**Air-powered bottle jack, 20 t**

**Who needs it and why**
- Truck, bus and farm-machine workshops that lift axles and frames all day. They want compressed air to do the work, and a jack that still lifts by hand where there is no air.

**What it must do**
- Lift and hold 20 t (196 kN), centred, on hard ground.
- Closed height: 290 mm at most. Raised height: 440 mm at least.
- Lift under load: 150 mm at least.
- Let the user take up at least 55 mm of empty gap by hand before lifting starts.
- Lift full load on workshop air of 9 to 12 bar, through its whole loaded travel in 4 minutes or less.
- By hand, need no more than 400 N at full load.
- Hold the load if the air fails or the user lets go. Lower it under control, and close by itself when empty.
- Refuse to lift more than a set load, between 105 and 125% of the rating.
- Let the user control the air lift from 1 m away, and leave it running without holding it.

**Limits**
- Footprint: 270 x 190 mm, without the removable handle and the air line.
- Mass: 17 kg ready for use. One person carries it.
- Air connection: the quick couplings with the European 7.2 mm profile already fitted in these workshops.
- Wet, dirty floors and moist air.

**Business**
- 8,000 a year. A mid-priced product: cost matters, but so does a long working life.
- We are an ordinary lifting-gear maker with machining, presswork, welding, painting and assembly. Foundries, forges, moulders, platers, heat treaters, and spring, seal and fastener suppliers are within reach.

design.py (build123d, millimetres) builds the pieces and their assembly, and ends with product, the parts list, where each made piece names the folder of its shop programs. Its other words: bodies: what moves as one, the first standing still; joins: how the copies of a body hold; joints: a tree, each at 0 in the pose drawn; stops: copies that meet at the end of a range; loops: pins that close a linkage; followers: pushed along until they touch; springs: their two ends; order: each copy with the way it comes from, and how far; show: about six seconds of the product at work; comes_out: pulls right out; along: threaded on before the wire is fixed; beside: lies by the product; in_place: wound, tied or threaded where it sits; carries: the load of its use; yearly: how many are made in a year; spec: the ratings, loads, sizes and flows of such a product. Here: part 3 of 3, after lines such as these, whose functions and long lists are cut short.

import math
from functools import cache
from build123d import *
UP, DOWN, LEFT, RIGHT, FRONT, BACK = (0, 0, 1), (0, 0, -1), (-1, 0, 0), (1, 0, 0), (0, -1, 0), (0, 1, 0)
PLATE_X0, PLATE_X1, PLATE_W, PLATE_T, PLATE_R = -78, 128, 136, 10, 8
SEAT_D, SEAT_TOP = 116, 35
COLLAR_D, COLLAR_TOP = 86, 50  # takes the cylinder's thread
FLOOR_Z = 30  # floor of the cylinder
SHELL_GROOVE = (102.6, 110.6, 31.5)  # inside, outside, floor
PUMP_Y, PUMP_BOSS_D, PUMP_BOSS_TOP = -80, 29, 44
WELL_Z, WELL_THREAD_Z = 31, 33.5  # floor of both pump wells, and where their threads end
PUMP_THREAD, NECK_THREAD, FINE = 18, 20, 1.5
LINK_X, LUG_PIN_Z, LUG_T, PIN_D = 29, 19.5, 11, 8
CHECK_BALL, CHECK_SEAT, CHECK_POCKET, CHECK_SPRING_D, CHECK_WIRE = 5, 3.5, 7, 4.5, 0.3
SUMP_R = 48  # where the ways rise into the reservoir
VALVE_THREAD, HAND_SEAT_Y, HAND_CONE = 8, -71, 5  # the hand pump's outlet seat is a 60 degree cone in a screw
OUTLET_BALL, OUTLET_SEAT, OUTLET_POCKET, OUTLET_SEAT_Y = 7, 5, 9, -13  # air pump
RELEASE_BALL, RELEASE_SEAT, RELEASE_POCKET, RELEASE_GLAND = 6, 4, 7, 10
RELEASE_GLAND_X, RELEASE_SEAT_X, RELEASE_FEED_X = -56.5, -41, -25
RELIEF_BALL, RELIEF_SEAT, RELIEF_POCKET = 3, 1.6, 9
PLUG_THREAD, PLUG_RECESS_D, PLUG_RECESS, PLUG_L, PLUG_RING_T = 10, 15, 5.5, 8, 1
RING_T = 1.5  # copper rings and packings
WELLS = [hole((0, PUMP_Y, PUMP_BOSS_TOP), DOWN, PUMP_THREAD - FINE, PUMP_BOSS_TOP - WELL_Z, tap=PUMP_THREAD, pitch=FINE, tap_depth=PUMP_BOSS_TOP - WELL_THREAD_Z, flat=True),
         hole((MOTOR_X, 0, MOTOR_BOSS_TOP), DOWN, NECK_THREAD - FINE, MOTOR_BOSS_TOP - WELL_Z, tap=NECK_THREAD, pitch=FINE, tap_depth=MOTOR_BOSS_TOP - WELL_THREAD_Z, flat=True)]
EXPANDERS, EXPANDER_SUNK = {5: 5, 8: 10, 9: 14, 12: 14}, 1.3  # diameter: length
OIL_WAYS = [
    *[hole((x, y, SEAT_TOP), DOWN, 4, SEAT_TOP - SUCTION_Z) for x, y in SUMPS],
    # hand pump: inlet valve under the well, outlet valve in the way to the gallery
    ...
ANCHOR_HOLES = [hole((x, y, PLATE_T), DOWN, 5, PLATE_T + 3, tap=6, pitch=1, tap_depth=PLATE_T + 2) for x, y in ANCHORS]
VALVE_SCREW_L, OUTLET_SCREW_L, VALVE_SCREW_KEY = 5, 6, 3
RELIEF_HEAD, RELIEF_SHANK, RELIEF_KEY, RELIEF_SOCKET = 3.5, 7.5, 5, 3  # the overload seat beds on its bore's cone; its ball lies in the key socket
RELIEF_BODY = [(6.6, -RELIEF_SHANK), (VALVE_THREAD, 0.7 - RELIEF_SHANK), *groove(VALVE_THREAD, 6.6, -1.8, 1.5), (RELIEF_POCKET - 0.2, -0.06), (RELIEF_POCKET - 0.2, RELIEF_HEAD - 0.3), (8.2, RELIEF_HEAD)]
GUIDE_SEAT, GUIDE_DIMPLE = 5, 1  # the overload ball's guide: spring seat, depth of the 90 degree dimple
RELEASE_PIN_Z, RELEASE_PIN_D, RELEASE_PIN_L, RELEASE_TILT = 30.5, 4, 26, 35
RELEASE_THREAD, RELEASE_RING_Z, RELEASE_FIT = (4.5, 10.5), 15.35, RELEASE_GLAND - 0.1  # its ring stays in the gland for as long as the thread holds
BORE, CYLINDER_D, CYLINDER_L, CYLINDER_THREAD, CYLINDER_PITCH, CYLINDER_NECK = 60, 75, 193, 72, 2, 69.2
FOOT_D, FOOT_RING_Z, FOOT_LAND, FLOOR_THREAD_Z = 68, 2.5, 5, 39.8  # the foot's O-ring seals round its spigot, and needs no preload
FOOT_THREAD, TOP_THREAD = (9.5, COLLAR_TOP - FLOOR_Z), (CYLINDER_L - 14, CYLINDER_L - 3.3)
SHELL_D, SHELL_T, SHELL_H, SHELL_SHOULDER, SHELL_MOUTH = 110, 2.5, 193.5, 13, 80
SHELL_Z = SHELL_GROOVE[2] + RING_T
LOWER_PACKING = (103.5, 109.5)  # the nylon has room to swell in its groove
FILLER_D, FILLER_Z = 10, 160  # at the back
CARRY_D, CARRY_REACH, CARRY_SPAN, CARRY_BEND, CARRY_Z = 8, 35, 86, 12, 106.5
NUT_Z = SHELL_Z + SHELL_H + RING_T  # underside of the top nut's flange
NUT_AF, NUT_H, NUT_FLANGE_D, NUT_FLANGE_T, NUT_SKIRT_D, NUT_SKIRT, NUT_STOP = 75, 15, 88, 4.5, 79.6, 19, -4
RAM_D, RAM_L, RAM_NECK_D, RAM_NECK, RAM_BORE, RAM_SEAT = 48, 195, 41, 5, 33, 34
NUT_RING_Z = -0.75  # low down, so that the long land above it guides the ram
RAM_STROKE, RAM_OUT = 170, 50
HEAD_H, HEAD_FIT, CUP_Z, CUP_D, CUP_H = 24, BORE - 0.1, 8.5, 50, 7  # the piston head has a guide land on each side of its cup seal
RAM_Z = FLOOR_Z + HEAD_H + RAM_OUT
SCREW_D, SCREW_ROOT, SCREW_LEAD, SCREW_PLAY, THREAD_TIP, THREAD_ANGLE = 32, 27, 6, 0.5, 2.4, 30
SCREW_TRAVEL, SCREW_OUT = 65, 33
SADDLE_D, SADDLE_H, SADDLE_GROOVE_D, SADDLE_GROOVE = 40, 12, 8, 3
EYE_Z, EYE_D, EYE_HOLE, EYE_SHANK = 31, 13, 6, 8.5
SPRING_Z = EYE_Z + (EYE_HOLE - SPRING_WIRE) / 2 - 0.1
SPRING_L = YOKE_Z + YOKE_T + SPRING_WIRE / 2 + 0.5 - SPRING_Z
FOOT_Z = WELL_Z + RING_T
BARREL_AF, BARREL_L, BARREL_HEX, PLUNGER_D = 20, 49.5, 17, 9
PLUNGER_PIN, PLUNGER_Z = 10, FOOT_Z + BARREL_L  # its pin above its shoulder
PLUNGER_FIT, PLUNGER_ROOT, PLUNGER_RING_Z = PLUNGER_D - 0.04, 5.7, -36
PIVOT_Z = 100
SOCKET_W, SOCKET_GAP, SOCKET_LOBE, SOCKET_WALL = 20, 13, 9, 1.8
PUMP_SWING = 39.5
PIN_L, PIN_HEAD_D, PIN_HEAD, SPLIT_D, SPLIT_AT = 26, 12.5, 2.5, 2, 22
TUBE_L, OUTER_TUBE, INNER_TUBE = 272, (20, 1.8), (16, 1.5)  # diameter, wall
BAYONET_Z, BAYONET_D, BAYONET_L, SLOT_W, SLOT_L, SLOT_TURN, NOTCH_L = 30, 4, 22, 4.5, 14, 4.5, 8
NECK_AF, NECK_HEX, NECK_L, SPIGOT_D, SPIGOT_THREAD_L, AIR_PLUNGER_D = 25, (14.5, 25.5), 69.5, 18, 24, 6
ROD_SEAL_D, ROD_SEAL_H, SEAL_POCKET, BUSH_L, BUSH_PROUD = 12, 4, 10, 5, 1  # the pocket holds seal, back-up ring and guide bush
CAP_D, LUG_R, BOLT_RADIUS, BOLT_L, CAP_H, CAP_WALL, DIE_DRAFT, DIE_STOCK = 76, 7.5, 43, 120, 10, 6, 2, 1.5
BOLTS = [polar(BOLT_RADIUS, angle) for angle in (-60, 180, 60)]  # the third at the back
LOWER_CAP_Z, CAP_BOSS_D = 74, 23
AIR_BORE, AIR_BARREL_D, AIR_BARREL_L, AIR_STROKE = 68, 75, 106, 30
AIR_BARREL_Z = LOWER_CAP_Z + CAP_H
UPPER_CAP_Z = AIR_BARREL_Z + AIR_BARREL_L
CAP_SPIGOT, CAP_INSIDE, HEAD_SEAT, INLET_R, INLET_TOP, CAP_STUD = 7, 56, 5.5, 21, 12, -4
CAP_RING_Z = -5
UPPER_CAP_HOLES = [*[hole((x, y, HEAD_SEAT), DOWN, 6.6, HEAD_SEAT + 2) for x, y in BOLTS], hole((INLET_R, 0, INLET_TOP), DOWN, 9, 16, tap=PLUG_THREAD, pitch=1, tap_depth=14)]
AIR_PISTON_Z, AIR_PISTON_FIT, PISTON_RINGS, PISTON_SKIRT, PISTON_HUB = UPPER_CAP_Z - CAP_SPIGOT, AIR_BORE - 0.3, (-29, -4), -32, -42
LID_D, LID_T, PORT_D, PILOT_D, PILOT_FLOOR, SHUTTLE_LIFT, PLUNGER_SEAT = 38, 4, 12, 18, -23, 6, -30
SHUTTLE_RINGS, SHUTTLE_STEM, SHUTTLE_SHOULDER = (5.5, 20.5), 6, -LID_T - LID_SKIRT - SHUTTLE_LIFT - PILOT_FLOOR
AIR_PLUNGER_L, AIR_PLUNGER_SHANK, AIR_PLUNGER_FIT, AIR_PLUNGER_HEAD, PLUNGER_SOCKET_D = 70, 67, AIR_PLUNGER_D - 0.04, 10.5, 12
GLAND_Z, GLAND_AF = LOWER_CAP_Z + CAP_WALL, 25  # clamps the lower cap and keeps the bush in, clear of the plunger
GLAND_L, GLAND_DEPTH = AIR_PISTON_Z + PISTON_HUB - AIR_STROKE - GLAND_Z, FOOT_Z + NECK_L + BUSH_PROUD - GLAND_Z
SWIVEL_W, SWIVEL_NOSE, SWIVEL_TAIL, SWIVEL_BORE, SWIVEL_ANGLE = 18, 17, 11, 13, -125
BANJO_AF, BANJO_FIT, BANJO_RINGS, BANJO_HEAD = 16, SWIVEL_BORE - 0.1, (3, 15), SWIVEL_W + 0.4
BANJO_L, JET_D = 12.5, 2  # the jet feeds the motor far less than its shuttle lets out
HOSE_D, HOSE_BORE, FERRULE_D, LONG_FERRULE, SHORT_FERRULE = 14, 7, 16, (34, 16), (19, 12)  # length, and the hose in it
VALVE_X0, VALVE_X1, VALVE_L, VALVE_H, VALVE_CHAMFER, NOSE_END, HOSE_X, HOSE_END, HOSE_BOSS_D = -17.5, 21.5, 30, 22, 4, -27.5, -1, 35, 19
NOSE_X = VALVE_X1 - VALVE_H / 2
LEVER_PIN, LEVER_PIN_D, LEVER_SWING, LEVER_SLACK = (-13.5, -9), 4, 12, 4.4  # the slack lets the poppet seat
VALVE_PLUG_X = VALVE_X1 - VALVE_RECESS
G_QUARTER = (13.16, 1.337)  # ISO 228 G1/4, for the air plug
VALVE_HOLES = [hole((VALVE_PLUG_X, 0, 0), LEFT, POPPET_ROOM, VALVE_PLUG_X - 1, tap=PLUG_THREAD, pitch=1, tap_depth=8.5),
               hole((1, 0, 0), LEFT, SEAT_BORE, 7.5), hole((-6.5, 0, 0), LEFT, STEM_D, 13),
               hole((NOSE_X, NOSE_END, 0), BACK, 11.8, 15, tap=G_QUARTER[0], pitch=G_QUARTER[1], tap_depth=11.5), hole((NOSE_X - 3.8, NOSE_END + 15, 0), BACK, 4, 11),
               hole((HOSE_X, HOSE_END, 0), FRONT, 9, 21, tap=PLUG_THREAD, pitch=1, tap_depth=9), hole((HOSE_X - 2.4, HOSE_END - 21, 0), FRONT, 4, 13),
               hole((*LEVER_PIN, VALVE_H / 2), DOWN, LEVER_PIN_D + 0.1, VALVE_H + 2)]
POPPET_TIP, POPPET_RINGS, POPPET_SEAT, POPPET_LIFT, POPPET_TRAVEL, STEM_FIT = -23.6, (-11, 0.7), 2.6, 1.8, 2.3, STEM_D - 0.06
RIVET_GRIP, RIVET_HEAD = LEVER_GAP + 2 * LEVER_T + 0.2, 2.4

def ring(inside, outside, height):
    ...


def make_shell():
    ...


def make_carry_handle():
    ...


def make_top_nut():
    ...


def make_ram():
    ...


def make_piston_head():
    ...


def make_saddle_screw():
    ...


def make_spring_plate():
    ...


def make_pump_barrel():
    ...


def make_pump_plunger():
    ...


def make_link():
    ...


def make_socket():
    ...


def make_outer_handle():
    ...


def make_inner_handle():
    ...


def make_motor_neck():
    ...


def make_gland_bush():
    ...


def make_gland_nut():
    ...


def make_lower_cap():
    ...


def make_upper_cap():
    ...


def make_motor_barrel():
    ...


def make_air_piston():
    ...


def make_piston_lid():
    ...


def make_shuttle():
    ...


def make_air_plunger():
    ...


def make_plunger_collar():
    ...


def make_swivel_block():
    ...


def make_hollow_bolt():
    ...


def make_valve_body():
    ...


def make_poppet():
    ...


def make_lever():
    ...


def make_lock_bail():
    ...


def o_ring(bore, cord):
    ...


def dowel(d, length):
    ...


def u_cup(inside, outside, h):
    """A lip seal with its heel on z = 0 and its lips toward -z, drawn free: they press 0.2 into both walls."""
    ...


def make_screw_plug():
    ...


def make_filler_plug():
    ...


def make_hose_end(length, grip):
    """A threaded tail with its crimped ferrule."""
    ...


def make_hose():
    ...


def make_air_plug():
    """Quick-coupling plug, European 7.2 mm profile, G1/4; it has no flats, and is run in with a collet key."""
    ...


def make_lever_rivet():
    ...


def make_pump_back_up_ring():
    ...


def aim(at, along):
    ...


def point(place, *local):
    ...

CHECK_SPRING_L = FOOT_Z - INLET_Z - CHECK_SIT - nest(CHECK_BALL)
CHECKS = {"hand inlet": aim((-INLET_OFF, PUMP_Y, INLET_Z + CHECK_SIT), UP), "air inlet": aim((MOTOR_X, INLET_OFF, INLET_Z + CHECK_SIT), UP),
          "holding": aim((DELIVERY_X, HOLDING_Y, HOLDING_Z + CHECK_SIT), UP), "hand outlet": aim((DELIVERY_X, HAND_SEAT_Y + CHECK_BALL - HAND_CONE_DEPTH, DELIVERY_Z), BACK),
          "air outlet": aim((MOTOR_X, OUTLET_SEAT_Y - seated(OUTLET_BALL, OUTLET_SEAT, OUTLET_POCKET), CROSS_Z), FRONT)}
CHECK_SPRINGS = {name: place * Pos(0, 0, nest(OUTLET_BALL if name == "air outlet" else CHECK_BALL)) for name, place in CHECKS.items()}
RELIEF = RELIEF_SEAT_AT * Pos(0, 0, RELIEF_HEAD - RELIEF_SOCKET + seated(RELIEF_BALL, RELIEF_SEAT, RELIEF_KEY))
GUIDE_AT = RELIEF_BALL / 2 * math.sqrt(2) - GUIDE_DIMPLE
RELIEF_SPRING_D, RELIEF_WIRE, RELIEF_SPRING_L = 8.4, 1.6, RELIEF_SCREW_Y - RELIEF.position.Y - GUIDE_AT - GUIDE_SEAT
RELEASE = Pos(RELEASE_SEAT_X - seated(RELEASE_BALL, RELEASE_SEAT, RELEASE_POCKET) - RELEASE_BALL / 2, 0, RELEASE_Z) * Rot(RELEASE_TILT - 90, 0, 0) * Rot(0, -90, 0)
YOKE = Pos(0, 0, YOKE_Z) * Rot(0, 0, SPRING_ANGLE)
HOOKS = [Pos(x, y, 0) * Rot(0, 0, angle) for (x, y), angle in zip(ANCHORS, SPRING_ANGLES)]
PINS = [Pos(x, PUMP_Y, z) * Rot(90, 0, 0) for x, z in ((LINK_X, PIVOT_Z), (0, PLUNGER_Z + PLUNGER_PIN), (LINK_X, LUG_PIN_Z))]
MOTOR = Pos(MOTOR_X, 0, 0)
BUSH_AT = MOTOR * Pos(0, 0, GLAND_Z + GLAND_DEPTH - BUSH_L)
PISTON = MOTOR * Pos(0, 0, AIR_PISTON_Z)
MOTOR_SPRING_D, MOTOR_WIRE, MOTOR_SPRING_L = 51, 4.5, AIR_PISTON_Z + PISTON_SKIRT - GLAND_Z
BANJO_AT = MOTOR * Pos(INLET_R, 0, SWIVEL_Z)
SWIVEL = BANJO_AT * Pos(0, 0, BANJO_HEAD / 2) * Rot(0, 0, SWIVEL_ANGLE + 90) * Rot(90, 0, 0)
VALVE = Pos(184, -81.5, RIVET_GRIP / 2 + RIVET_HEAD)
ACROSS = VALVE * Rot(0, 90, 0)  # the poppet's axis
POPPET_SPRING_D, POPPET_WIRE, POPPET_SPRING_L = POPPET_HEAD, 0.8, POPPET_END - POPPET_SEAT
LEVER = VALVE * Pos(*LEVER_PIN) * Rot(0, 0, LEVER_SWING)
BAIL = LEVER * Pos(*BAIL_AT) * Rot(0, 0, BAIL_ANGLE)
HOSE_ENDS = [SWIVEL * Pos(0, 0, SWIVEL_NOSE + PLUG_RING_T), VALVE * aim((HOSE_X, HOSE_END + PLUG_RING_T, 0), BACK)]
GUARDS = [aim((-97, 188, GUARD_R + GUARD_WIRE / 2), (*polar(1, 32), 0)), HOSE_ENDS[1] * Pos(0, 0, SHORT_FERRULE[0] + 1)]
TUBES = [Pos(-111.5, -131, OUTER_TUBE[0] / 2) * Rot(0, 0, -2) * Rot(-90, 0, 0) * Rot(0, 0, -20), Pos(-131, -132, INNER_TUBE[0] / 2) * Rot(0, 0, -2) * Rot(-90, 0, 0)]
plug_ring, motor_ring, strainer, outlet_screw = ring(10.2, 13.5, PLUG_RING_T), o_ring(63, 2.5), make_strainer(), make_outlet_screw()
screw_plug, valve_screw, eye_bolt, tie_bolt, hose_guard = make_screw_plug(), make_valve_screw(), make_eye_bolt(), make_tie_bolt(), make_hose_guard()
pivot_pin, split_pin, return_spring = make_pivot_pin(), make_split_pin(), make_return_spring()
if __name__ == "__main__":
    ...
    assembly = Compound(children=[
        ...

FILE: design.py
        Pos(0, 0, SHELL_GROOVE[2]) * ring(*LOWER_PACKING, RING_T),  # Lower packing-1
        Pos(0, 0, SHELL_Z) * make_shell(),  # Shell-1
        Pos(-SHELL_D / 2, 0, CARRY_Z) * make_carry_handle(),  # Carry handle-1
        aim((0, SHELL_D / 2, SHELL_Z + FILLER_Z), BACK) * make_filler_plug(),  # Filler plug-1
        Pos(0, 0, SHELL_Z + SHELL_H) * ring(SHELL_MOUTH, 86, RING_T),  # Upper packing-1
        Pos(0, 0, NUT_Z) * make_top_nut(),  # Top nut-1
        Pos(0, 0, NUT_Z + NUT_RING_Z) * o_ring(47.5, 2),  # Ram O-ring-1
        Pos(0, 0, RAM_Z) * make_ram(),  # Ram-1
        Pos(0, 0, RAM_Z - HEAD_H) * make_piston_head(),  # Piston head-1
        Pos(0, 0, RAM_Z - HEAD_H + CUP_Z + CUP_H + 1) * u_cup(CUP_D, BORE, CUP_H),  # Cup seal-1
        Pos(0, 0, RAM_Z + RAM_L + SCREW_OUT) * make_saddle_screw(),  # Saddle screw-1
        YOKE * make_spring_plate(),  # Spring plate-1
        *[place * Pos(0, 0, EYE_Z) * eye_bolt for place in HOOKS],  # Eye bolt

        *[place * Pos(0, 0, SPRING_Z) * return_spring for place in HOOKS],  # Return spring
        Pos(0, PUMP_Y, WELL_Z) * ring(12.2, 16, RING_T),  # Copper ring-1
        Pos(0, PUMP_Y, FOOT_Z) * Rot(0, 0, 10) * make_pump_barrel(),  # Pump barrel-1
        Pos(0, PUMP_Y, PLUNGER_Z) * make_pump_plunger(),  # Pump plunger-1
        Pos(0, PUMP_Y, PLUNGER_Z + PLUNGER_RING_Z + 1.5) * o_ring(5.5, 2),  # Pump O-ring-1
        Pos(0, PUMP_Y, PLUNGER_Z + PLUNGER_RING_Z + 2.8) * make_pump_back_up_ring(),  # Pump back-up ring-1
        PINS[2] * make_link(),  # Link-1
        Pos(LINK_X, PUMP_Y, PIVOT_Z) * make_socket(),  # Socket-1
        *[place * Pos(0, 0, SOCKET_W / 2) * Rot(0, 0, 90) * pivot_pin for place in PINS],  # Pivot pin
        *[place * Pos(0, 0, SOCKET_W / 2 - SPLIT_AT) * Rot(0, 0, 90) * Rot(90, 0, 0) * split_pin for place in PINS],  # Split pin
        MOTOR * Pos(0, 0, WELL_Z) * ring(14.2, 18, RING_T),  # Neck ring-1
        MOTOR * Pos(0, 0, FOOT_Z) * Rot(0, 0, 30) * make_motor_neck(),  # Motor neck-1
        BUSH_AT * Pos(0, 0, -RING_T) * u_cup(AIR_PLUNGER_D, ROD_SEAL_D, ROD_SEAL_H),  # Rod seal-1
        BUSH_AT * Pos(0, 0, -RING_T) * ring(AIR_PLUNGER_D, ROD_SEAL_D, RING_T),  # Rod back-up ring-1
        BUSH_AT * make_gland_bush(),  # Gland bush-1
        MOTOR * Pos(0, 0, LOWER_CAP_Z) * make_lower_cap(),  # Lower cap-1
        MOTOR * Pos(0, 0, GLAND_Z) * make_gland_nut(),  # Gland nut-1
        MOTOR * Pos(0, 0, GLAND_Z) * ring(MOTOR_SPRING_D - 2 * MOTOR_WIRE, MOTOR_SPRING_D, MOTOR_SPRING_L),  # Motor spring-1
        MOTOR * Pos(0, 0, AIR_BARREL_Z) * make_motor_barrel(),  # Motor barrel-1
        PISTON * make_air_piston(),  # Air piston-1

        PISTON * Pos(0, 0, -LID_T) * make_piston_lid(),  # Piston lid-1
        PISTON * Pos(0, 0, PLUNGER_SEAT - AIR_PLUNGER_L) * make_air_plunger(),  # Air plunger-1

        PISTON * Pos(0, 0, PISTON_HUB) * make_plunger_collar(),  # Plunger collar-1
        *[PISTON * Pos(0, 0, z) * motor_ring for z in PISTON_RINGS],  # Motor O-ring
        PISTON * Pos(0, 0, PILOT_FLOOR) * make_shuttle(),  # Shuttle-1
        PISTON * Pos(0, 0, PILOT_FLOOR + SHUTTLE_RINGS[0]) * o_ring(14.5, 2),  # Pilot O-ring-1
        PISTON * Pos(0, 0, PILOT_FLOOR + SHUTTLE_RINGS[1]) * o_ring(8.5, 2),  # Port O-ring-1
        MOTOR * Pos(0, 0, UPPER_CAP_Z) * make_upper_cap(),  # Upper cap-1
        MOTOR * Pos(0, 0, UPPER_CAP_Z + CAP_RING_Z + 1.65) * motor_ring,  # Motor O-ring-3
        *[MOTOR * Pos(x, y, UPPER_CAP_Z + HEAD_SEAT) * tie_bolt for x, y in BOLTS],  # Tie bolt
        BANJO_AT * Pos(0, 0, -PLUG_RING_T) * plug_ring,  # Plug ring-3
        SWIVEL * make_swivel_block(),  # Swivel block-1
        BANJO_AT * Rot(0, 0, SWIVEL_ANGLE + 115) * make_hollow_bolt(),  # Hollow bolt-1
        BANJO_AT * Pos(0, 0, BANJO_RINGS[0]) * o_ring(9.5, 1.5),  # Lower O-ring-1
        BANJO_AT * Pos(0, 0, BANJO_RINGS[1]) * o_ring(10.5, 1.5),  # Upper O-ring-1
        HOSE_ENDS[0] * make_hose_end(*LONG_FERRULE),  # Long hose end-1
        HOSE_ENDS[1] * make_hose_end(*SHORT_FERRULE),  # Short hose end-1
        Location() * make_hose(),  # Hose-1
        *[place * hose_guard for place in GUARDS],  # Hose guard
        VALVE * make_valve_body(),  # Valve body-1
        ACROSS * make_poppet(),  # Poppet-1
        ACROSS * Pos(0, 0, POPPET_RINGS[0]) * o_ring(3, 1.2),  # Stem O-ring-1
        ACROSS * Pos(0, 0, POPPET_RINGS[1]) * o_ring(3.75, 1.8),  # Seat O-ring-1
        ACROSS * Pos(0, 0, POPPET_SEAT) * ring(POPPET_SPRING_D - 2 * POPPET_WIRE, POPPET_SPRING_D, POPPET_SPRING_L),  # Poppet spring-1
        ACROSS * Pos(0, 0, VALVE_PLUG_X) * plug_ring,  # Plug ring-4
        ACROSS * Pos(0, 0, VALVE_PLUG_X + PLUG_RING_T) * make_screw_plug(),  # Valve plug-1
        VALVE * aim((NOSE_X, NOSE_END, 0), FRONT) * make_air_plug(),  # Air plug-1
        *[place * Pos(0, 0, -PLUG_RING_T) * plug_ring for place in HOSE_ENDS],  # Hose ring
        LEVER * make_lever(),  # Lever-1
        LEVER * Pos(0, 0, RIVET_GRIP / 2) * make_lever_rivet(),  # Lever rivet-1
        BAIL * make_lock_bail(),  # Lock bail-1
        TUBES[0] * make_outer_handle(),  # Outer handle-1
        TUBES[1] * make_inner_handle(),  # Inner handle-1
        TUBES[1] * Pos(0, INNER_TUBE[0] / 2 - 0.3, BAYONET_Z) * Rot(90, 0, 0) * dowel(BAYONET_D, BAYONET_L),  # Bayonet pin-1
    ])

BLUE, BLACK = "#0b3df2 paint", "black paint"
HOSE = "air hose assembly 7 x 14, 1200 mm, 2 x M10x1 crimped, 20 bar"
C45, ALLOY, FREE, MILD, SPRING, BRASS, ALUMINIUM = "steel C45", "alloy steel 42CrMo4", "free-cutting steel 11SMnPb30", "mild steel S235", "spring steel", "brass C360", "aluminium 6061-T6"  # 42CrMo4 bar and tube come hardened and tempered, for the cylinder and the saddle screw to a yield of 850 MPa


def made(name, material, finish, **more):
    return {name: {"folder": name.lower().replace(" ", "_"), "material": material, "finish": finish, **more}}


def bought(name, what, material=None, finish=None, **more):
    return {name: {"bought": what, **({"material": material, "finish": finish} if material else {}), **more}}


def thread(male, d, pitch, z0, z1):
    return {"male": male, "d": d, "pitch": pitch, "from": [0, 0, z0], "to": [0, 0, z1]}


def tapped(*holes):
    return [{"male": False, "d": h["tap"], "pitch": h["pitch"], "from": h["at"], "to": point(aim(h["at"], h["along"]), 0, 0, h["tap_depth"])} for h in holes if "tap" in h]


def way(place, *local):
    return list(Vector(point(place, *local)) - place.position)


def put(*copies, by=UP, travel=40, **more):
    return {"put": list(copies), "from": list(by), "travel": travel, **more}


def slide(name, on, place, low, high, **more):
    return {"name": name, "type": "slide", "on": on, "moves": name, "at": point(place, 0, 0, 0), "axis": way(place, 0, 0, 1), "range": [low, high], **more}


def hinge(name, on, place, **more):
    return {"name": name, "type": "hinge", "on": on, "moves": name, "at": point(place, 0, 0, 0), "axis": way(place, 0, 0, 1), **more}


def spring(copy, place, start, length, first, second):
    return {"copy": copy, "from": [first, point(place, 0, 0, start)], "to": [second, point(place, 0, 0, start + length)]}


RATED_LOAD, AIR_BAR = 196000, 12
RATED_BAR = round(10 * RATED_LOAD / (math.pi * BORE**2 / 4))
FLIPPED = Rot(180, 0, 0)
BAIL_LOCKED = -16.3  # on the notch's floor
TURNS = 360 / SCREW_LEAD  # degrees of the saddle screw for each mm

product = {
    "name": "Air-hydraulic bottle jack, 20 t",
    "yearly": 8000,
    "pieces": {
        **made("Base", "ductile iron", BLUE, threads=[thread(False, CYLINDER_THREAD, CYLINDER_PITCH, COLLAR_TOP, FLOOR_THREAD_Z), *tapped(*WELLS, *OIL_WAYS, *ANCHOR_HOLES)]),
        **made("Valve screw", FREE, "blackened steel", threads=[thread(True, PLUG_THREAD, 1, 0, VALVE_SCREW_L)]),
        **made("Outlet screw", FREE, "blackened steel", threads=[thread(True, VALVE_THREAD, 1, 0, OUTLET_SCREW_L)]),
        **made("Overload seat", C45, "blackened steel", threads=[thread(True, VALVE_THREAD, 1, -RELIEF_SHANK, RELIEF_BODY[2][1])]),
        **made("Overload guide", FREE, "blackened steel"),
        **made("Release screw", C45, BLUE, threads=[thread(True, VALVE_THREAD, 1, *RELEASE_THREAD)]),
        **made("Cylinder", ALLOY, "steel", threads=[thread(True, CYLINDER_THREAD, CYLINDER_PITCH, *ends) for ends in (FOOT_THREAD, TOP_THREAD)]),
        **made("Shell", "steel DC01", BLUE),
        **made("Carry handle", MILD, BLUE),
        **made("Top nut", C45, BLUE, threads=[thread(False, CYLINDER_THREAD, CYLINDER_PITCH, -NUT_SKIRT, NUT_STOP - 3)]),
        **made("Ram", ALLOY, "chrome"),
        **made("Piston head", "ductile iron", "cast iron"),
        **made("Saddle screw", ALLOY, "blackened steel", set=True),
        **made("Spring plate", MILD, BLACK),
        **made("Return spring", SPRING, BLACK),
        **made("Check spring", SPRING, "steel"),
        **made("Overload spring", SPRING, "steel"),
        **made("Pump barrel", C45, BLUE, threads=[thread(True, PUMP_THREAD, FINE, 2.5, BARREL_HEX - 2.5)]),
        **made("Pump plunger", C45, "chrome"),
        **made("Link", ALLOY, BLUE),
        **made("Socket", ALLOY, BLUE),
        **made("Pivot pin", "bolt steel 23MnB4", BLUE),
        **made("Outer handle", ALLOY, BLACK),
        **made("Inner handle", ALLOY, BLACK),
        **made("Motor neck", C45, BLUE, threads=[thread(True, NECK_THREAD, FINE, 2.5, NECK_HEX[0] - 2.5), thread(True, SPIGOT_D, FINE, NECK_L - SPIGOT_THREAD_L, NECK_L)]),
        **made("Gland bush", BRASS, "brass"),
        **made("Gland nut", BRASS, "brass", threads=[thread(False, SPIGOT_D, FINE, 0, GLAND_DEPTH - 2.5)]),
        **made("Lower cap", "aluminium A356", "aluminium"),
        **made("Upper cap", "aluminium A356", "aluminium", threads=tapped(*UPPER_CAP_HOLES)),
        **made("Motor barrel", ALUMINIUM, "aluminium"),
        **made("Motor spring", SPRING, "steel"),
        **made("Air piston", ALUMINIUM, "aluminium"),
        **made("Piston lid", ALUMINIUM, "aluminium"),
        **made("Shuttle", BRASS, "brass"),
        **made("Air plunger", "bearing steel 100Cr6", "chrome"),
        **made("Plunger collar", BRASS, "brass"),
        **made("Swivel block", BRASS, "brass"),
        **made("Hollow bolt", BRASS, "brass", threads=[thread(True, PLUG_THREAD, 1, -BANJO_L, -2.3)]),
        **made("Hose guard", SPRING, "copper", flexible=True),
        **made("Valve body", "aluminium A356", BLACK, threads=tapped(*VALVE_HOLES)),
        **made("Poppet", BRASS, "brass"),
        **made("Poppet spring", "stainless steel 304", "stainless steel"),
        **made("Lever", "steel DC01", "chrome"),
        **made("Lock bail", "stainless steel 304", "stainless steel", flexible=True),
        **{k: v for d, length in EXPANDERS.items() for k, v in bought(f"Expander plug {d}", f"pin-and-sleeve expander plug {d} x {length} for reamed seats, 1000 bar", MILD, BLUE).items()},
        **bought("Strainer", "push-in suction strainer for bottle jacks, 4 mm shank, nylon mesh 0.2", "PA6", "white plastic"),
        **bought("Check ball", f"BALL {CHECK_BALL}"),
        **bought("Outlet ball", f"BALL {OUTLET_BALL}"),
        **bought("Overload ball", f"BALL {RELIEF_BALL}"),
        **bought("Release ball", f"BALL {RELEASE_BALL}"),
        **bought("Screw plug", "screw plug DIN908 M10x1, steel 10.9, hexagon socket 5", "bolt steel 23MnB4", BLUE, threads=[thread(True, PLUG_THREAD, 1, -1.5, -PLUG_L)]),
        **bought("Valve plug", "screw plug DIN908 M10x1, brass, hexagon socket 5", BRASS, "brass", threads=[thread(True, PLUG_THREAD, 1, -1.5, -PLUG_L)]),
        **{k: v for name in ("Plug ring", "Hose ring") for k, v in bought(name, "flat sealing ring DIN 7603 10 x 13.5 x 1, copper, for M10", "copper, annealed", "copper").items()},
        **bought("Copper ring", "flat sealing ring DIN 7603 12 x 16 x 1.5, copper, for M12", "copper, annealed", "copper"),
        **bought("Neck ring", "flat sealing ring DIN 7603 14 x 18 x 1.5, copper, for M14", "copper, annealed", "copper"),
        **bought("Lower packing", f"flat packing ring {LOWER_PACKING[0]} x {LOWER_PACKING[1]} x {RING_T}, nylon", "PA6", BLUE),
        **bought("Upper packing", "flat packing ring 80 x 86 x 1.5, nylon", "PA6", BLUE),
        **bought("Filler plug", "oil filler plug 10 mm with breather slit, nitrile", "rubber NBR", "black rubber"),
        **bought("Cup seal", "hydraulic piston seal 50 x 60 x 7, low-friction polyurethane u-cup with anti-extrusion heel, 800 bar", "TPU", "blue"),
        **bought("Rod seal", "hydraulic rod seal 6 x 12 x 4, polyurethane u-cup", "TPU", "blue"),
        **bought("Rod back-up ring", "back-up ring 6 x 12 x 1.5, acetal", "acetal (POM)", "white plastic"),  # takes the u-cup to the full pressure, and does not swell in the wet exhaust
        **bought("Pump back-up ring", f"split back-up ring {PLUNGER_ROOT} x {PLUNGER_D} x 1.2, PTFE", "PTFE", "white plastic", flexible=True),
        **{k: v for name, size in (("Small", "6.5x2"), ("Pump", "5.5x2"), ("Ram", "47.5x2"), ("Motor", "63x2.5"), ("Foot", "64x2"), ("Pilot", "14.5x2"), ("Port", "8.5x2"), ("Lower", "9.5x1.5"), ("Upper", "10.5x1.5"), ("Stem", "3x1.2"), ("Seat", "3.75x1.8"))
           for k, v in bought(f"{name} O-ring", f"ORING {size}", "rubber NBR", "black rubber").items()},  # Small, Pump, Foot and Seat are 90 Shore A, the others 70
        **bought("Cross pin", f"ISO2338 {RELEASE_PIN_D}x{RELEASE_PIN_L}", MILD, BLUE),
        **bought("Bayonet pin", f"ISO2338 {BAYONET_D}x{BAYONET_L}", MILD, BLACK),
        **bought("Eye bolt", "spring anchor eye bolt M6 x 9, shouldered, eye 6", MILD, BLUE, threads=[thread(True, 6, 1, PLATE_T - EYE_Z, PLATE_T - EYE_Z - 9)]),
        **bought("Split pin", "opened split pin ISO1234 2 x 14", MILD, "zinc steel", flexible=True),
        **bought("Tie bolt", f"ISO4762 M6x{BOLT_L}", "bolt steel 23MnB4", "zinc steel"),
        **bought("Hose", HOSE, "rubber NBR", "black rubber", flexible=True),
        **{k: v for end in ("Long", "Short") for k, v in bought(f"{end} hose end", HOSE, "brass C260", "brass", threads=[thread(True, PLUG_THREAD, 1, 0, -PLUG_L)]).items()},
        **bought("Air plug", "quick-coupling plug 7.2 mm, G1/4, thread pre-coated with sealant", MILD, "#d9b3a3 chrome", threads=[thread(True, *G_QUARTER, 0, -9)]),
        **bought("Lever rivet", f"RIVET {LEVER_PIN_D}x{RIVET_GRIP:g}", MILD, "zinc steel"),  # drawn as set; its second head is closed in place
    },
    "bodies": {
        "frame": ["Base-1"],
        "ram": ["Ram-1", "Piston head-1", "Cup seal-1", "Spring plate-1"],
        "saddle": ["Saddle screw-1"],
        "plunger": ["Pump plunger-1", "Pump O-ring-1", "Pump back-up ring-1"],
        "pump": ["Socket-1", "Pivot pin-1", "Pivot pin-2", "Split pin-1", "Split pin-2"],
        "link": ["Link-1", "Pivot pin-3", "Split pin-3"],
        "release": ["Release screw-1", "Small O-ring-1", "Cross pin-1"],
        "release ball": ["Release ball-1"],
        "overload": ["Overload ball-1", "Overload guide-1"],
        **{name: [copy] for name, copy in zip(CHECKS, ("Check ball-1", "Check ball-2", "Check ball-3", "Check ball-4", "Outlet ball-1"))},
        "air piston": ["Air piston-1", "Piston lid-1", "Air plunger-1", "Plunger collar-1", "Motor O-ring-1", "Motor O-ring-2"],
        "shuttle": ["Shuttle-1", "Pilot O-ring-1", "Port O-ring-1"],
        "trigger": ["Lever-1"],
        "poppet": ["Poppet-1", "Stem O-ring-1", "Seat O-ring-1"],
        "bail": ["Lock bail-1"],
    },
    "joins": [
        *[[f"Expander plug {copy}", "Base-1", "press"] for copy in ("5-1", "5-2", "8-1", "9-1", "12-1")],  # each is expanded in its seat by its pin, and drawn so
        *[[f"Strainer-{k}", "Base-1", "press"] for k in (1, 2)],
        *[[copy, "Base-1", "glue"] for copy in ("Valve screw-1", "Valve screw-2", "Valve screw-3", "Outlet screw-1", "Outlet screw-2", "Overload seat-1")],  # thread locker; gland nut, motor neck and tie bolts get it too
        ["Cross pin-1", "Release screw-1", "press"],
        ["Carry handle-1", "Shell-1", "weld"],  # MIG
        ["Filler plug-1", "Shell-1", "snap"],
        ["Piston head-1", "Ram-1", "press"],
        ["Cup seal-1", "Piston head-1", "snap"],
        ["Spring plate-1", "Ram-1", "rests"],
        ["Piston lid-1", "Air piston-1", "press"],
        ["Plunger collar-1", "Air piston-1", "press"],
        ["Bayonet pin-1", "Inner handle-1", "press"],
        ["Hose guard-1", "Hose-1", "clamp"],
        ["Hose guard-2", "Hose-1", "clamp"],
    ],

    "joints": [
        slide("ram", "frame", Pos(0, 0, RAM_Z), -RAM_OUT, RAM_STROKE - RAM_OUT, holds_by="load"),  # it can also turn a little against its springs
        {**hinge("saddle", "ram", Pos(0, 0, RAM_Z + RAM_L)), "type": "screw", "pitch": SCREW_LEAD, "range": [-SCREW_OUT * TURNS, (SCREW_TRAVEL - SCREW_OUT) * TURNS]},
        hinge("link", "frame", PINS[2], range=[-1, 1]),
        hinge("pump", "link", PINS[0] * FLIPPED, range=[0, PUMP_SWING], holds_by="hand"),
        slide("plunger", "frame", Pos(0, PUMP_Y, PLUNGER_Z), 0, 20),
        {**hinge("release", "frame", RELEASE), "type": "screw", "pitch": 1, "range": [0, 6 * 360], "comes_out": True},
        slide("release ball", "frame", RELEASE, 0, 2, holds_by="load", after={"release": 720}),
        slide("overload", "frame", RELIEF, 0, 1, holds_by="load"),  # this ball and the check balls lift until their springs balance the flow, and meet no stop
        *[slide(name, "frame", place, 0, 1.5, holds_by="load") for name, place in CHECKS.items()],
        slide("air piston", "frame", PISTON * FLIPPED, 0, AIR_STROKE, holds_by="load"),
        slide("shuttle", "air piston", PISTON, 0, SHUTTLE_LIFT, holds_by="load", after={"air piston": AIR_STROKE}),
        hinge("trigger", "frame", LEVER * FLIPPED, range=[-LEVER_SLACK, LEVER_SWING], holds_by="hand"),
        slide("poppet", "frame", ACROSS, 0, POPPET_TRAVEL),
        hinge("bail", "trigger", BAIL, range=[BAIL_LOCKED, 13.9], holds_by=["Lock bail-1", "Lever-1"], after={"trigger": LEVER_SWING}),
    ],
    "loops": [{"between": ["pump", "plunger"], "at": point(PINS[1], 0, 0, 0), "axis": list(BACK)}],
    "followers": [{"joint": "poppet", "between": ["Poppet-1", "Lever-1"], "toward": -1}],
    "stops": [
        {"joint": "ram", "at": -RAM_OUT, "between": ["Piston head-1", "Base-1"]},
        {"joint": "ram", "at": RAM_STROKE - RAM_OUT, "between": ["Piston head-1", "Top nut-1"]},
        {"joint": "pump", "at": 0, "between": ["Pump plunger-1", "Pump barrel-1"]},
        {"joint": "pump", "at": PUMP_SWING, "between": ["Socket-1", "Link-1"]},
        {"joint": "trigger", "at": -LEVER_SLACK, "between": ["Lock bail-1", "Valve body-1"]},
        {"joint": "trigger", "at": LEVER_SWING, "between": ["Lever-1", "Valve body-1"]},
        {"joint": "poppet", "at": POPPET_TRAVEL, "between": ["Poppet-1", "Valve plug-1"]},
        {"joint": "shuttle", "at": SHUTTLE_LIFT, "between": ["Shuttle-1", "Piston lid-1"]},
        {"joint": "air piston", "at": 0, "between": ["Air piston-1", "Upper cap-1"]},
        {"joint": "air piston", "at": AIR_STROKE, "between": ["Air piston-1", "Gland nut-1"]},
    ],
    "springs": [
        *[spring(f"Return spring-{k}", place, SPRING_Z, SPRING_L, "frame", "ram") for k, place in enumerate(HOOKS, 1)],
        *[spring(f"Check spring-{k}", place, 0, CHECK_SPRING_L, name, "frame") for k, (name, place) in enumerate(CHECK_SPRINGS.items(), 1)],
        spring("Overload spring-1", RELIEF, GUIDE_AT + GUIDE_SEAT, RELIEF_SPRING_L, "overload", "frame"),
        spring("Motor spring-1", MOTOR, GLAND_Z, MOTOR_SPRING_L, "frame", "air piston"),
        spring("Poppet spring-1", ACROSS, POPPET_SEAT, POPPET_SPRING_L, "poppet", "frame"),
    ],
    "order": [
        {"put": ["Base-1"]},  # thermally deburred and flushed, its seats coined
        *[put(copy, by=FRONT, travel=50) for copy in ("Outlet screw-1", "Check spring-4", "Check ball-4", "Outlet screw-2")],
        put("Expander plug 5-2", "Expander plug 9-1", by=FRONT),
        put("Expander plug 8-1", "Expander plug 12-1", by=RIGHT),
        put("Expander plug 5-1", by=DOWN),
        put("Strainer-1", "Strainer-2", "Check ball-1", "Check ball-2", "Check ball-3"),
        put("Check spring-1", "Check spring-2", "Check spring-3"),
        put("Valve screw-1"),
        *[put(copy, by=FRONT, travel=60) for copy in ("Outlet ball-1", "Check spring-5", "Valve screw-3", "Plug ring-1", "Screw plug-1")],  # the plug takes 25 N m and thread sealant
        *[put(copy, by=BACK, travel=70) for copy in ("Overload seat-1", "Overload ball-1", "Overload guide-1", "Overload spring-1", "Valve screw-2")],
        put("Release ball-1", by=LEFT),
        {"group": "release screw", "steps": [{"put": ["Release screw-1"]}, put("Small O-ring-1", by=RIGHT), put("Cross pin-1", by=way(RELEASE, 0, 1, 0))]},
        put("@release screw", by=LEFT),
        put("Lower packing-1", "Copper ring-1", "Neck ring-1"),
        {"group": "cylinder", "steps": [{"put": ["Cylinder-1"]}, put("Foot O-ring-1", by=DOWN)]},
        put("@cylinder"),  # run down with a strap wrench; the top nut tightens it
        {"group": "ram", "steps": [{"put": ["Ram-1"]}, put("Saddle screw-1", travel=100, lead=SCREW_LEAD, at=[0, 0, 0]), put("Piston head-1", by=DOWN), put("Cup seal-1", by=DOWN)]},
        put("@ram", travel=200),
        {"group": "reservoir", "steps": [{"put": ["Shell-1"]}, put("Carry handle-1", by=LEFT), put("Filler plug-1", by=BACK)]},
        put("@reservoir", travel=330),
        put("Upper packing-1", travel=130),
        {"group": "top nut", "steps": [{"put": ["Top nut-1"]}, put("Ram O-ring-1")]},
        put("@top nut", travel=150),
        put("Pump barrel-1"),
        {"group": "plunger", "steps": [{"put": ["Pump plunger-1"]}, put("Pump back-up ring-1", by=DOWN), put("Pump O-ring-1", by=DOWN)]},
        put("@plunger", travel=50),
        put("Link-1"),
        put("Socket-1"),
        put("Pivot pin-1", "Pivot pin-2", "Pivot pin-3", by=FRONT),
        {"put": ["Split pin-1", "Split pin-2", "Split pin-3"], "in_place": "opened"},
        *[put(copy, travel=80) for copy in ("Motor neck-1", "Rod seal-1", "Rod back-up ring-1", "Gland bush-1", "Lower cap-1", "Gland nut-1", "Motor spring-1", "Motor barrel-1")],
        {"group": "shuttle", "steps": [{"put": ["Shuttle-1"]}, put("Pilot O-ring-1", by=DOWN), put("Port O-ring-1")]},
        {"group": "air piston", "steps": [{"put": ["Air piston-1"]}, put("Air plunger-1", by=DOWN), put("Plunger collar-1", by=DOWN, travel=70), put("Motor O-ring-1", by=DOWN), put("Motor O-ring-2"), put("@shuttle"), put("Piston lid-1")]},
        put("@air piston", travel=110),  # a fixture holds the spring down until the tie bolts are in
        {"group": "upper cap", "steps": [{"put": ["Upper cap-1"]}, put("Motor O-ring-3", by=DOWN)]},
        put("@upper cap"),
        put("Tie bolt-1", "Tie bolt-2", "Tie bolt-3", travel=130),
        *[put(copy, by=BACK) for copy in ("Plug ring-2", "Screw plug-2")],  # first the jack gets 0.6 l of oil, and the overload screw is set in a test press and locked
        put("Eye bolt-1", "Eye bolt-2", "Eye bolt-3", "Eye bolt-4"),
        put("Spring plate-1", travel=70),
        *[put(f"Return spring-{k}", by=way(place, 1, 0, 0)) for k, place in enumerate(HOOKS, 1)],  # each is hooked in its eye, then stretched over the plate
        {"group": "poppet", "steps": [{"put": ["Poppet-1"]}, put("Seat O-ring-1", "Stem O-ring-1", by=LEFT)]},
        {"group": "trigger valve", "steps": [
            {"put": ["Valve body-1"]},
            *[put(copy, by=RIGHT, travel=50) for copy in ("@poppet", "Poppet spring-1", "Plug ring-4", "Valve plug-1")],
            put("Air plug-1", by=FRONT),
            put("Lever-1", by=LEFT),
            put("Lever rivet-1"),
            {"put": ["Lock bail-1"], "in_place": "opened"}]},
        {"group": "air line", "steps": [
            {"put": ["Hose-1", "Long hose end-1", "Short hose end-1"]},
            {"put": ["Hose guard-1", "Hose guard-2"], "along": "Hose-1"},
            put("Hose ring-1", by=way(SWIVEL, 0, 0, -1)),
            put("Hose ring-2", by=FRONT),
            put("Swivel block-1", by=way(SWIVEL, 0, 0, -1)),
            put("@trigger valve", by=FRONT)]},
        put("Plug ring-3"),
        put("@air line", travel=350),
        {"group": "hollow bolt", "steps": [{"put": ["Hollow bolt-1"]}, put("Upper O-ring-1", by=DOWN), put("Lower O-ring-1", by=DOWN)]},
        put("@hollow bolt"),
        {"group": "inner handle", "steps": [{"put": ["Inner handle-1"]}, put("Bayonet pin-1")]},
        put("@inner handle", by=way(TUBES[1], 0, 0, -1), travel=300),
        put("Outer handle-1", by=way(TUBES[1], 0, 0, -1), travel=300),
    ],
    "beside": ["Outer handle-1", "Inner handle-1", "Bayonet pin-1"],
    "carries": [{"on": ["Saddle screw-1"], "newtons": RATED_LOAD}],
    "spec": {
        "size": [None, None, RAM_Z + RAM_L + SCREW_OUT + SADDLE_H],
        "grams": 15400,
        "mates": [["Valve body-1", "G1/4"]],
        "loads": [*[{"in": copy, "bar": RATED_BAR} for copy in ("Cylinder-1", "Pump barrel-1", "Motor neck-1")], {"in": "Motor barrel-1", "bar": AIR_BAR}, {"in": "Valve body-1", "bar": AIR_BAR}],
        "work": [{"drive": "pump", "by": "arm", "out": "plunger", "travel": 19}, {"drive": "trigger", "by": "hand", "out": "poppet", "travel": POPPET_LIFT}],
        "flows": [
            {"of": "air", "bar": AIR_BAR, "in": point(VALVE, NOSE_X, NOSE_END - 20, 0), "out": point(HOSE_ENDS[1], 0, 0, -2), "open": {"trigger": LEVER_SWING, "poppet": POPPET_LIFT}, "shut": {"trigger": 0}, "bore": 2},
            {"of": "air", "bar": AIR_BAR, "in": point(HOSE_ENDS[1], 0, 0, -2), "out": point(BANJO_AT, 0, 0, -6), "bore": 2},
            {"of": "hydraulic oil", "bar": RATED_BAR, "in": [RELEASE_FEED_X, 0, FLOOR_Z + 10], "out": [-SUMP_R, 0, SEAT_TOP + 20], "open": {"release": 720, "release ball": 2}, "shut": {"release": 0}, "bore": 1}],
    },
    "show": [
        {"move": {"saddle": 720}, "seconds": 0.8},
        {"move": {"pump": PUMP_SWING}, "seconds": 0.4},
        {"move": {"pump": 0, "ram": 5}, "seconds": 0.4},
        {"move": {"trigger": LEVER_SWING}, "seconds": 0.3},
        {"move": {"bail": BAIL_LOCKED}, "seconds": 0.2},
        {"move": {"air piston": AIR_STROKE, "ram": 60}, "seconds": 0.8},
        {"move": {"shuttle": SHUTTLE_LIFT}, "seconds": 0.1},
        {"move": {"air piston": 0, "shuttle": 0}, "seconds": 0.2},
        {"move": {"air piston": AIR_STROKE, "ram": RAM_STROKE - RAM_OUT}, "seconds": 0.8},
        {"move": {"air piston": 0, "bail": 0}, "seconds": 0.2},
        {"move": {"trigger": 0}, "seconds": 0.2},
        {"move": {"release": 360, "release ball": 1}, "seconds": 0.4},
        {"move": {"ram": -RAM_OUT}, "seconds": 1.3},
    ],
}
